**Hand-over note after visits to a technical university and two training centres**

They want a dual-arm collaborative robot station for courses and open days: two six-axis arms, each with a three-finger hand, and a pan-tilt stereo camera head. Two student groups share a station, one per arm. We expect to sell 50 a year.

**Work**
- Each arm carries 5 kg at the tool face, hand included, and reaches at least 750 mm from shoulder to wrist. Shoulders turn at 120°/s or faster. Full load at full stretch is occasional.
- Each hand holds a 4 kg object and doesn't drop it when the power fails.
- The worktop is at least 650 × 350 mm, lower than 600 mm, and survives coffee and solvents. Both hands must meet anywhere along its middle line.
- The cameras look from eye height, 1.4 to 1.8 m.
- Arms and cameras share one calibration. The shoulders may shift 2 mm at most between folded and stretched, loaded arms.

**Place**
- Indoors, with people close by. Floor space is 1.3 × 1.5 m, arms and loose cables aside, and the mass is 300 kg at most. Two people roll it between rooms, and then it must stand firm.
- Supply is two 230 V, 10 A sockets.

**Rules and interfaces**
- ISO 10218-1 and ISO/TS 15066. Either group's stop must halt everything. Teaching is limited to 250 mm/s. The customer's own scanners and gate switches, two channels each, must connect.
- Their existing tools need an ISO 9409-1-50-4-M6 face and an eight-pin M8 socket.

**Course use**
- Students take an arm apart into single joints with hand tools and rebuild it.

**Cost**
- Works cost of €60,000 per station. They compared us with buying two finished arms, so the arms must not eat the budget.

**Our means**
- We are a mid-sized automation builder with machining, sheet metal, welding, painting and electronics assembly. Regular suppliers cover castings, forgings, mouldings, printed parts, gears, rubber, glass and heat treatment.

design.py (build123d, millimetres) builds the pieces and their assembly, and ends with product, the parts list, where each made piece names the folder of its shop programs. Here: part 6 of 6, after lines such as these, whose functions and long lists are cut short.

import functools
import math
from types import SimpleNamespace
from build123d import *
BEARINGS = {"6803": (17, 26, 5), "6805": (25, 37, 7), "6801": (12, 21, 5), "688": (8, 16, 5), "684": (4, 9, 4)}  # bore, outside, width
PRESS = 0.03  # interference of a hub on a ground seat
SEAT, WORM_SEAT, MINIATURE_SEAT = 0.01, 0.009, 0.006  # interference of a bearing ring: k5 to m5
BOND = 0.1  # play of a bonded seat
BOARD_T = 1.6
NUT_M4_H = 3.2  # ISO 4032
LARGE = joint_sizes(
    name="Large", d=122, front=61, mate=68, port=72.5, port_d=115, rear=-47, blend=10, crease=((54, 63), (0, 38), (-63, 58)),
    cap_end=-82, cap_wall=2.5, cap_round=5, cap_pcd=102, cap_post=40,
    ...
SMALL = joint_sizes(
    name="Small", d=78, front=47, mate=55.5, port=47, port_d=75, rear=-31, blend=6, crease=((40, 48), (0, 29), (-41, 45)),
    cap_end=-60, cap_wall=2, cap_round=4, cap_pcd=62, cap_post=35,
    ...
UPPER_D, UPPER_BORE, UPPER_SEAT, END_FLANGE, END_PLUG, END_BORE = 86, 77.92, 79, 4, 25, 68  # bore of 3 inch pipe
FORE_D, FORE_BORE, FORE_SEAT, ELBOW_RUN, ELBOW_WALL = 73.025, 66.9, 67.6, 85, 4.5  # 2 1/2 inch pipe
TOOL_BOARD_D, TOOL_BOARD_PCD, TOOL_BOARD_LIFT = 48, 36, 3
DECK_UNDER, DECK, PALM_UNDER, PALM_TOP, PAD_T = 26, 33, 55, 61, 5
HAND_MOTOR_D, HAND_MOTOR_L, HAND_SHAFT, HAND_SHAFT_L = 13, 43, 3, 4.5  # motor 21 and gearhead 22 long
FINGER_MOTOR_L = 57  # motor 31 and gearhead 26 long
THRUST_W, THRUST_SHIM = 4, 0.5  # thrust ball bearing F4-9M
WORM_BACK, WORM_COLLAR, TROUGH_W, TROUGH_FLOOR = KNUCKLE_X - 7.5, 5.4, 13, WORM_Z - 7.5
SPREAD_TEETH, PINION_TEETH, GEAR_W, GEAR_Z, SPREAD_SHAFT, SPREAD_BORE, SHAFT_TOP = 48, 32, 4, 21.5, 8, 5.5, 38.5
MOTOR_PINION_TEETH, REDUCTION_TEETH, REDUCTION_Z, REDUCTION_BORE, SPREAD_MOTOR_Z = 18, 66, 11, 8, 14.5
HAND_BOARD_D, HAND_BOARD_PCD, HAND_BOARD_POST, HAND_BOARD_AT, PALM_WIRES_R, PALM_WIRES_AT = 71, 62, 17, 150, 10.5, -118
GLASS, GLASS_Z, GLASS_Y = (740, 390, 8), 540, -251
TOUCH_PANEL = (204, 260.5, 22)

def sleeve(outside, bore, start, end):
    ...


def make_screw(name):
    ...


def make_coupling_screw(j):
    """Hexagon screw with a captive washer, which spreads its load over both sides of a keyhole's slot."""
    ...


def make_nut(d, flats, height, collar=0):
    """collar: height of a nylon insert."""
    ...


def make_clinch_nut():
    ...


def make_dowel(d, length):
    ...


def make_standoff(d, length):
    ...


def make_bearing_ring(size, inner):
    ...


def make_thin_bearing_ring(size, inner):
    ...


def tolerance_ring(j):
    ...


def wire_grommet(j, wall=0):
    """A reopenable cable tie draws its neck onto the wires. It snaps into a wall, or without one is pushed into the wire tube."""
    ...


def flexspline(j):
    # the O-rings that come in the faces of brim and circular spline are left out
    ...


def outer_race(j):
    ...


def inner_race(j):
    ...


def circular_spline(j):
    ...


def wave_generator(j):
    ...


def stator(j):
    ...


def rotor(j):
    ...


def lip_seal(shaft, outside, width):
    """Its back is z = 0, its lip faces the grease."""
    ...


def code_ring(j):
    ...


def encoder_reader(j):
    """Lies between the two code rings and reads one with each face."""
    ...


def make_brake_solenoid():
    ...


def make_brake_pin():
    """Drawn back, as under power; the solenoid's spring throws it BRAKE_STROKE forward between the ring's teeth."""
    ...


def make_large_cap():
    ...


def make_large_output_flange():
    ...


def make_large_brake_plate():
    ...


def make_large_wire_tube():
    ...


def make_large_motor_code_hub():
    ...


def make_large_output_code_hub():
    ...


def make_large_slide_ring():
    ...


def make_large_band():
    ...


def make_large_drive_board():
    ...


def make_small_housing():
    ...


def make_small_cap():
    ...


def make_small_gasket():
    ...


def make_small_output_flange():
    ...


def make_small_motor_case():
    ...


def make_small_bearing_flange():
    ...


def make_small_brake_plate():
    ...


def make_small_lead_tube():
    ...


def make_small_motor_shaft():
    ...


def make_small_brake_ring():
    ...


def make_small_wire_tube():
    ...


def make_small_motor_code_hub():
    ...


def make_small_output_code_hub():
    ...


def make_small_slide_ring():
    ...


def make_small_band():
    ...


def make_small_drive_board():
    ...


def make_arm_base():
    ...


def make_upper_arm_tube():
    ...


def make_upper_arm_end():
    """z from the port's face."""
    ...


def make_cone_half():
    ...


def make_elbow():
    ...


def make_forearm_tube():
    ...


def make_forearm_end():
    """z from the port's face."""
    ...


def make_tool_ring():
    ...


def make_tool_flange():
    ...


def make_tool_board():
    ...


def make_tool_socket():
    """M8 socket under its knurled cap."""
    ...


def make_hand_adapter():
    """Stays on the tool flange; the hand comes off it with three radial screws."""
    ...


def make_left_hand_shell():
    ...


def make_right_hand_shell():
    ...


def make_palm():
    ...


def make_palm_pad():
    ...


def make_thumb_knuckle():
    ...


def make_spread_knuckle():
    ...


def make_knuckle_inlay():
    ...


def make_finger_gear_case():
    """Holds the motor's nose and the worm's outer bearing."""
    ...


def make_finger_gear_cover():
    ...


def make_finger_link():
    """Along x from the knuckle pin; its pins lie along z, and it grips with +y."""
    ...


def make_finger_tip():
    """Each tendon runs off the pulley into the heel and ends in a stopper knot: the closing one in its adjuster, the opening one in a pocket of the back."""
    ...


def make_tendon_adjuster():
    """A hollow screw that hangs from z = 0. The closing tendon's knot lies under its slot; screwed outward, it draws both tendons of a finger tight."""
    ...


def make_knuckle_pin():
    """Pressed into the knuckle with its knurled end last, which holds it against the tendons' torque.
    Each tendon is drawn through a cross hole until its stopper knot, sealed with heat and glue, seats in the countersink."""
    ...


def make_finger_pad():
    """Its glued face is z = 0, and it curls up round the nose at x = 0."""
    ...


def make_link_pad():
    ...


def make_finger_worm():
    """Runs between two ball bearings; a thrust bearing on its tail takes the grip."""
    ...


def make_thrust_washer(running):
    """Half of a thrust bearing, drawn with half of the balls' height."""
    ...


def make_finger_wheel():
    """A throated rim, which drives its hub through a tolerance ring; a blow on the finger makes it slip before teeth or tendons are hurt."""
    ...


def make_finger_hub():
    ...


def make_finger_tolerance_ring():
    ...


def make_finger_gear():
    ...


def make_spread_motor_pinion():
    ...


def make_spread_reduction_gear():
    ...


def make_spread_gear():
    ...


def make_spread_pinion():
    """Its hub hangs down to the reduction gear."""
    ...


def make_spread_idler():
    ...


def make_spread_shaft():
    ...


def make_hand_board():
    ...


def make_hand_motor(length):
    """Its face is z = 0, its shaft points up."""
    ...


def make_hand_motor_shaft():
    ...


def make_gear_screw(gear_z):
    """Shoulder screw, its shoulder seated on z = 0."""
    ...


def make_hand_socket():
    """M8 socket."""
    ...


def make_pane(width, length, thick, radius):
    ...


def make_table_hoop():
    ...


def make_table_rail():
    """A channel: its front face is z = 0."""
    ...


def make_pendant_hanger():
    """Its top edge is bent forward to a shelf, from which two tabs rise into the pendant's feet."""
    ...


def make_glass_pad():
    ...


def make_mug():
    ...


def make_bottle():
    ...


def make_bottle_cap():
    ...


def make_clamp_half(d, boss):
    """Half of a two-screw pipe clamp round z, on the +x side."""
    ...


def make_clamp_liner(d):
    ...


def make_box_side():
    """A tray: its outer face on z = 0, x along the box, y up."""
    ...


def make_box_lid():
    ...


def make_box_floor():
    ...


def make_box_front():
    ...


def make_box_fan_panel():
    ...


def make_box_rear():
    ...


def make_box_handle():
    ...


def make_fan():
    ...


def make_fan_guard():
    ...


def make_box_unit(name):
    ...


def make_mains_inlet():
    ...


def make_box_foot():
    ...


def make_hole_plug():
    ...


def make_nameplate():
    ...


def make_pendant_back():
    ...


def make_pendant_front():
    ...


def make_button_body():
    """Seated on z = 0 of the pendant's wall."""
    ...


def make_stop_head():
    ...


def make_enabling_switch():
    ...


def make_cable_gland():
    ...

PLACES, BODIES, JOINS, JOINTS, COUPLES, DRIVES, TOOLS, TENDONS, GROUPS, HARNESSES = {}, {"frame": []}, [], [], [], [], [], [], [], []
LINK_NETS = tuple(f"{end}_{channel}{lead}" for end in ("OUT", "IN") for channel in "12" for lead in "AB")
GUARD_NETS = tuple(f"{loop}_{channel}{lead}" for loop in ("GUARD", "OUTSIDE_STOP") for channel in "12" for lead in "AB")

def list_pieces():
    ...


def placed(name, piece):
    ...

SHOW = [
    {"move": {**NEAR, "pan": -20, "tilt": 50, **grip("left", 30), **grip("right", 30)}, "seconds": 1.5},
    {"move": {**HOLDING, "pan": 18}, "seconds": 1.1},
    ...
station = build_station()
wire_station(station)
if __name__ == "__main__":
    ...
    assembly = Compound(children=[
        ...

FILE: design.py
        *placed("Large brake plate", make_large_brake_plate()),  # Large brake plate
        *placed("Cap screw M3x25", make_screw("ISO4762 M3x25")),  # Cap screw M3x25
        *placed("Brake solenoid", make_brake_solenoid()),  # Brake solenoid
        *placed("Brake pin", make_brake_pin()),  # Brake pin
        *placed("Large slide ring", make_large_slide_ring()),  # Large slide ring
        *placed("Large output flange", make_large_output_flange()),  # Large output flange
        *placed("Cap screw M4x14", make_screw("ISO4762 M4x14")),  # Cap screw M4x14
        *placed("Large wire tube", make_large_wire_tube()),  # Large wire tube
        *placed("Pan screw M2x5", make_screw("ISO7045 M2x5")),  # Pan screw M2x5
        *placed("Large encoder reader", encoder_reader(LARGE)),  # Large encoder reader
        *placed("Large motor code hub", make_large_motor_code_hub()),  # Large motor code hub
        *placed("Bearing 6703 inner", make_thin_bearing_ring("6703", inner=True)),  # Bearing 6703 inner
        *placed("Bearing 6703 outer", make_thin_bearing_ring("6703", inner=False)),  # Bearing 6703 outer
        *placed("Large output code hub", make_large_output_code_hub()),  # Large output code hub
        *placed("Large code ring", code_ring(LARGE)),  # Large code ring
        *placed("Standoff M2.5x20", make_standoff(2.5, 20)),  # Standoff M2.5x20
        *placed("Standoff M3x40", make_standoff(3, 40)),  # Standoff M3x40
        *placed("Large drive board", make_large_drive_board()),  # Large drive board
        *placed("Large tube grommet", wire_grommet(LARGE)),  # Large tube grommet
        *placed("Large board grommet", wire_grommet(LARGE, BOARD_T)),  # Large board grommet
        *placed("Small motor shaft", make_small_motor_shaft()),  # Small motor shaft
        *placed("Small rotor", rotor(SMALL)),  # Small rotor
        *placed("Small motor case", make_small_motor_case()),  # Small motor case
        *placed("Bearing 6803 inner", make_bearing_ring("6803", inner=True)),  # Bearing 6803 inner
        *placed("Bearing 6803 outer", make_bearing_ring("6803", inner=False)),  # Bearing 6803 outer
        *placed("Small stator", stator(SMALL)),  # Small stator
        *placed("Small bearing flange", make_small_bearing_flange()),  # Small bearing flange
        *placed("Small tolerance ring", tolerance_ring(SMALL)),  # Small tolerance ring
        *placed("Small lead tube", make_small_lead_tube()),  # Small lead tube
        *placed("Small brake ring", make_small_brake_ring()),  # Small brake ring
        *placed("Small shaft seal", lip_seal(SMALL.journal + SEAT, *SMALL.seal)),  # Small shaft seal
        *placed("Small nose seal", lip_seal(*SMALL.nose_seal)),  # Small nose seal
        *placed("Small flexspline", flexspline(SMALL)),  # Small flexspline
        *placed("Small wave generator", wave_generator(SMALL)),  # Small wave generator
        *placed("Small circular spline", circular_spline(SMALL)),  # Small circular spline
        *placed("Small outer race", outer_race(SMALL)),  # Small outer race
        *placed("Small inner race", inner_race(SMALL)),  # Small inner race
        *placed("Small housing", make_small_housing()),  # Small housing
        *placed("Small gasket", make_small_gasket()),  # Small gasket
        *placed("Small brake plate", make_small_brake_plate()),  # Small brake plate
        *placed("Cap screw M2.5x20", make_screw("ISO4762 M2.5x20")),  # Cap screw M2.5x20
        *placed("Small slide ring", make_small_slide_ring()),  # Small slide ring
        *placed("Small output flange", make_small_output_flange()),  # Small output flange
        *placed("Cap screw M3x12", make_screw("ISO4762 M3x12")),  # Cap screw M3x12
        *placed("Small wire tube", make_small_wire_tube()),  # Small wire tube
        *placed("Small encoder reader", encoder_reader(SMALL)),  # Small encoder reader
        *placed("Small motor code hub", make_small_motor_code_hub()),  # Small motor code hub
        *placed("Bearing 6700 inner", make_thin_bearing_ring("6700", inner=True)),  # Bearing 6700 inner
        *placed("Bearing 6700 outer", make_thin_bearing_ring("6700", inner=False)),  # Bearing 6700 outer
        *placed("Small output code hub", make_small_output_code_hub()),  # Small output code hub
        *placed("Small code ring", code_ring(SMALL)),  # Small code ring
        *placed("Standoff M2.5x18", make_standoff(2.5, 18)),  # Standoff M2.5x18
        *placed("Standoff M3x35", make_standoff(3, 35)),  # Standoff M3x35
        *placed("Small drive board", make_small_drive_board()),  # Small drive board
        *placed("Small tube grommet", wire_grommet(SMALL)),  # Small tube grommet
        *placed("Small board grommet", wire_grommet(SMALL, BOARD_T)),  # Small board grommet
        *placed("Large coupling screw", make_coupling_screw(LARGE)),  # Large coupling screw
        *placed("Small coupling screw", make_coupling_screw(SMALL)),  # Small coupling screw
        *placed("Upper arm end", make_upper_arm_end()),  # Upper arm end
        *placed("Cap screw M4x16", make_screw("ISO4762 M4x16")),  # Cap screw M4x16
        *placed("Dowel 6x12", make_dowel(6, 12)),  # Dowel 6x12
        *placed("Arm base", make_arm_base()),  # Arm base
        *placed("Cap screw M8x20", make_screw("ISO4762 M8x20")),  # Cap screw M8x20
        *placed("Set screw M4x8", make_screw("ISO4026 M4x8")),  # Set screw M4x8
        *placed("Large band", make_large_band()),  # Large band
        *placed("Upper arm tube", make_upper_arm_tube()),  # Upper arm tube
        *placed("Cone half", make_cone_half()),  # Cone half
        *placed("Elbow", make_elbow()),  # Elbow
        *placed("Forearm tube", make_forearm_tube()),  # Forearm tube
        *placed("Forearm end", make_forearm_end()),  # Forearm end
        *placed("Cap screw M3x30", make_screw("ISO4762 M3x30")),  # Cap screw M3x30
        *placed("Countersunk screw M3x10", make_screw("ISO10642 M3x10")),  # Countersunk screw M3x10
        *placed("Set screw M3x6", make_screw("ISO4026 M3x6")),  # Set screw M3x6
        *placed("Small band", make_small_band()),  # Small band
        *placed("Tool flange", make_tool_flange()),  # Tool flange
        *placed("Spacer 3", sleeve(4, 2.2, 0, TOOL_BOARD_LIFT)),  # Spacer 3
        *placed("Tool board", make_tool_board()),  # Tool board
        *placed("Pan screw M2x8", make_screw("ISO7045 M2x8")),  # Pan screw M2x8
        *placed("Tool socket", make_tool_socket()),  # Tool socket
        *placed("Tool ring", make_tool_ring()),  # Tool ring
        *placed("Cap screw M2.5x10", make_screw("ISO4762 M2.5x10")),  # Cap screw M2.5x10
        *placed("Large cap", make_large_cap()),  # Large cap
        *placed("Small cap", make_small_cap()),  # Small cap
        *placed("Hand adapter", make_hand_adapter()),  # Hand adapter
        *placed("Button screw M6x10", make_screw("ISO7380 M6x10")),  # Button screw M6x10
        *placed("Standoff M2.5x17", make_standoff(2.5, HAND_BOARD_POST)),  # Standoff M2.5x17
        *placed("Hand board", make_hand_board()),  # Hand board
        *placed("Left hand shell", make_left_hand_shell()),  # Left hand shell
        *placed("Right hand shell", make_right_hand_shell()),  # Right hand shell
        *placed("Spread bush", sleeve(SPREAD_SHAFT + 2 + PRESS, SPREAD_SHAFT, 0, DECK - DECK_UNDER)),  # Spread bush
        *placed("Hand socket", make_hand_socket()),  # Hand socket
        *placed("Finger link", make_finger_link()),  # Finger link
        *placed("Finger wheel", make_finger_wheel()),  # Finger wheel
        *placed("Finger hub", make_finger_hub()),  # Finger hub
        *placed("Finger tolerance ring", make_finger_tolerance_ring()),  # Finger tolerance ring
        *placed("Dowel 2.5x18", make_dowel(2.5, 18)),  # Dowel 2.5x18
        *placed("Finger tip", make_finger_tip()),  # Finger tip
        *placed("Dowel 4x18", make_dowel(4, 18)),  # Dowel 4x18
        *placed("Finger pad", make_finger_pad()),  # Finger pad
        *placed("Spread knuckle", make_spread_knuckle()),  # Spread knuckle
        *placed("Hand motor", make_hand_motor(HAND_MOTOR_L)),  # Hand motor
        *placed("Hand motor shaft", make_hand_motor_shaft()),  # Hand motor shaft
        *placed("Finger motor", make_hand_motor(FINGER_MOTOR_L)),  # Finger motor
        *placed("Finger motor shaft", make_hand_motor_shaft()),  # Finger motor shaft
        *placed("Thrust shim", sleeve(WORM_COLLAR, BEARINGS["684"][0] + BOND, 0, THRUST_SHIM)),  # Thrust shim
        *placed("Thrust bearing shaft washer", make_thrust_washer(running=True)),  # Thrust bearing shaft washer
        *placed("Thrust bearing seat washer", make_thrust_washer(running=False)),  # Thrust bearing seat washer
        *placed("Finger gear case", make_finger_gear_case()),  # Finger gear case
        *placed("Finger gear cover", make_finger_gear_cover()),  # Finger gear cover
        *placed("Finger gear", make_finger_gear()),  # Finger gear
        *placed("Link pad", make_link_pad()),  # Link pad
        *placed("Bearing 684 inner", make_bearing_ring("684", inner=True)),  # Bearing 684 inner
        *placed("Bearing 684 outer", make_bearing_ring("684", inner=False)),  # Bearing 684 outer
        *placed("Finger worm", make_finger_worm()),  # Finger worm
        *placed("Tendon adjuster", make_tendon_adjuster()),  # Tendon adjuster
        *placed("Knuckle pin", make_knuckle_pin()),  # Knuckle pin
        *placed("Knuckle inlay", make_knuckle_inlay()),  # Knuckle inlay
        *placed("Spread shaft", make_spread_shaft()),  # Spread shaft
        *placed("Spread gear", make_spread_gear()),  # Spread gear
        *placed("Thumb knuckle", make_thumb_knuckle()),  # Thumb knuckle
        *placed("Palm", make_palm()),  # Palm
        *placed("Spread motor pinion", make_spread_motor_pinion()),  # Spread motor pinion
        *placed("Spread reduction gear", make_spread_reduction_gear()),  # Spread reduction gear
        *placed("Set screw M3x3", make_screw("ISO4026 M3x3")),  # Set screw M3x3
        *placed("Dowel 4x12", make_dowel(4, 12)),  # Dowel 4x12
        *placed("Dowel 4x10", make_dowel(4, 10)),  # Dowel 4x10
        *placed("Dowel 3x10", make_dowel(3, 10)),  # Dowel 3x10
        *placed("Palm pad", make_palm_pad()),  # Palm pad
        *placed("Spread pinion", make_spread_pinion()),  # Spread pinion
        *placed("Spread idler", make_spread_idler()),  # Spread idler
        *placed("Idler screw", make_gear_screw(GEAR_Z)),  # Idler screw

        *placed("Pinion screw", make_gear_screw(REDUCTION_Z)),  # Pinion screw
        *placed("Button screw M3x8", make_screw("ISO7380 M3x8")),  # Button screw M3x8
        *placed("Upper arm clamp liner", make_clamp_liner(UPPER_D)),  # Upper arm clamp liner
        *placed("Upper arm clamp back", make_clamp_half(UPPER_D, boss=True)),  # Upper arm clamp back
        *placed("Upper arm clamp front", make_clamp_half(UPPER_D, boss=False)),  # Upper arm clamp front
        *placed("Forearm clamp liner", make_clamp_liner(FORE_D)),  # Forearm clamp liner
        *placed("Forearm clamp back", make_clamp_half(FORE_D, boss=True)),  # Forearm clamp back
        *placed("Forearm clamp front", make_clamp_half(FORE_D, boss=False)),  # Forearm clamp front
        *placed("Box floor", make_box_floor()),  # Box floor
        *placed("Box side", make_box_side()),  # Box side
        *placed("Clinch nut M3", make_clinch_nut()),  # Clinch nut M3
        *placed("Box lid", make_box_lid()),  # Box lid
        *placed("Box handle", make_box_handle()),  # Box handle
        *placed("Button screw M4x8", make_screw("ISO7380 M4x8")),  # Button screw M4x8
        *placed("Blind grommet", make_hole_plug()),  # Blind grommet
        *placed("Grey blind grommet", make_hole_plug()),  # Grey blind grommet
        *placed("Nameplate", make_nameplate()),  # Nameplate
        *placed("Box foot", make_box_foot()),  # Box foot
        *placed("Drive supply", make_box_unit("Drive supply")),  # Drive supply
        *placed("Controller", make_box_unit("Controller")),  # Controller
        *placed("Safety unit", make_box_unit("Safety unit")),  # Safety unit
        *placed("Pan screw M4x12", make_screw("ISO7045 M4x12")),  # Pan screw M4x12
        *placed("Nut M4", make_nut(4, 7, NUT_M4_H)),  # Nut M4
        *placed("Box rear", make_box_rear()),  # Box rear
        *placed("Mains inlet", make_mains_inlet()),  # Mains inlet
        *placed("Socket nut", make_nut(12, 15, 3)),  # Socket nut
        *placed("Lock nut M4", make_nut(4, 7, NUT_M4_H, 1.8)),  # Lock nut M4
        *placed("Pan screw M3x6", make_screw("ISO7045 M3x6")),  # Pan screw M3x6
        *placed("Box fan panel", make_box_fan_panel()),  # Box fan panel
        *placed("Fan", make_fan()),  # Fan
        *placed("Fan guard", make_fan_guard()),  # Fan guard
        *placed("Button screw M4x35", make_screw("ISO7380 M4x35")),  # Button screw M4x35
        *placed("Box front", make_box_front()),  # Box front
        *placed("Pendant front", make_pendant_front()),  # Pendant front
        *placed("Insert M3", sleeve(4, 3, -6, 0)),  # Insert M3
        *placed("Touch panel", make_pane(*TOUCH_PANEL, 3)),  # Touch panel
        *placed("Stop button", make_button_body()),  # Stop button
        *placed("Stop button head", make_stop_head()),  # Stop button head
        *placed("Power button", make_button_body()),  # Power button
        *placed("Button nut", make_nut(16, 19, 3)),  # Button nut
        *placed("Enabling switch", make_enabling_switch()),  # Enabling switch
        *placed("Cable gland", make_cable_gland()),  # Cable gland
        *placed("Gland nut", make_nut(12, 15, 3)),  # Gland nut
        *placed("Pendant back", make_pendant_back()),  # Pendant back
        *placed("Table rail", make_table_rail()),  # Table rail
        *placed("Table hoop", make_table_hoop()),  # Table hoop
        *placed("Button screw M6x20", make_screw("ISO7380 M6x20")),  # Button screw M6x20
        *placed("Pendant hanger", make_pendant_hanger()),  # Pendant hanger
        *placed("Glass pad", make_glass_pad()),  # Glass pad
        *placed("Washer M8", sleeve(16, 8.4, 0, 1.6)),  # Washer M8
        *placed("Countersunk screw M4x12", make_screw("ISO10642 M4x12")),  # Countersunk screw M4x12
        *placed("Set screw M2.5x4", make_screw("ISO4026 M2.5x4")),  # Set screw M2.5x4
        *placed("Cap screw M2x16", make_screw("ISO4762 M2x16")),  # Cap screw M2x16
        *placed("Countersunk screw M3x8", make_screw("ISO10642 M3x8")),  # Countersunk screw M3x8
        *placed("Cap screw M6x20", make_screw("ISO4762 M6x20")),  # Cap screw M6x20
        *placed("Pan screw M2.5x16", make_screw("ISO7045 M2.5x16")),  # Pan screw M2.5x16
        *placed("Glass top", make_pane(*GLASS, 3)),  # Glass top
        *placed("Mug", make_mug()),  # Mug
        *placed("Bottle", make_bottle()),  # Bottle
        *placed("Bottle cap", make_bottle_cap()),  # Bottle cap
    ])

    product = {
        "name": "Dual-arm collaborative robot station",
        "yearly": 50,
        "pieces": list_pieces(),
        "bodies": BODIES,
        "joins": JOINS,
        "joints": JOINTS,
        "couples": COUPLES,
        "drives": DRIVES,
        "tools": TOOLS,
        "cables": TENDONS,
        "harnesses": HARNESSES,
        "order": GROUPS + station.steps,
        "show": SHOW,
        "spec": {"volts": 230, "grams": 220000},
    }
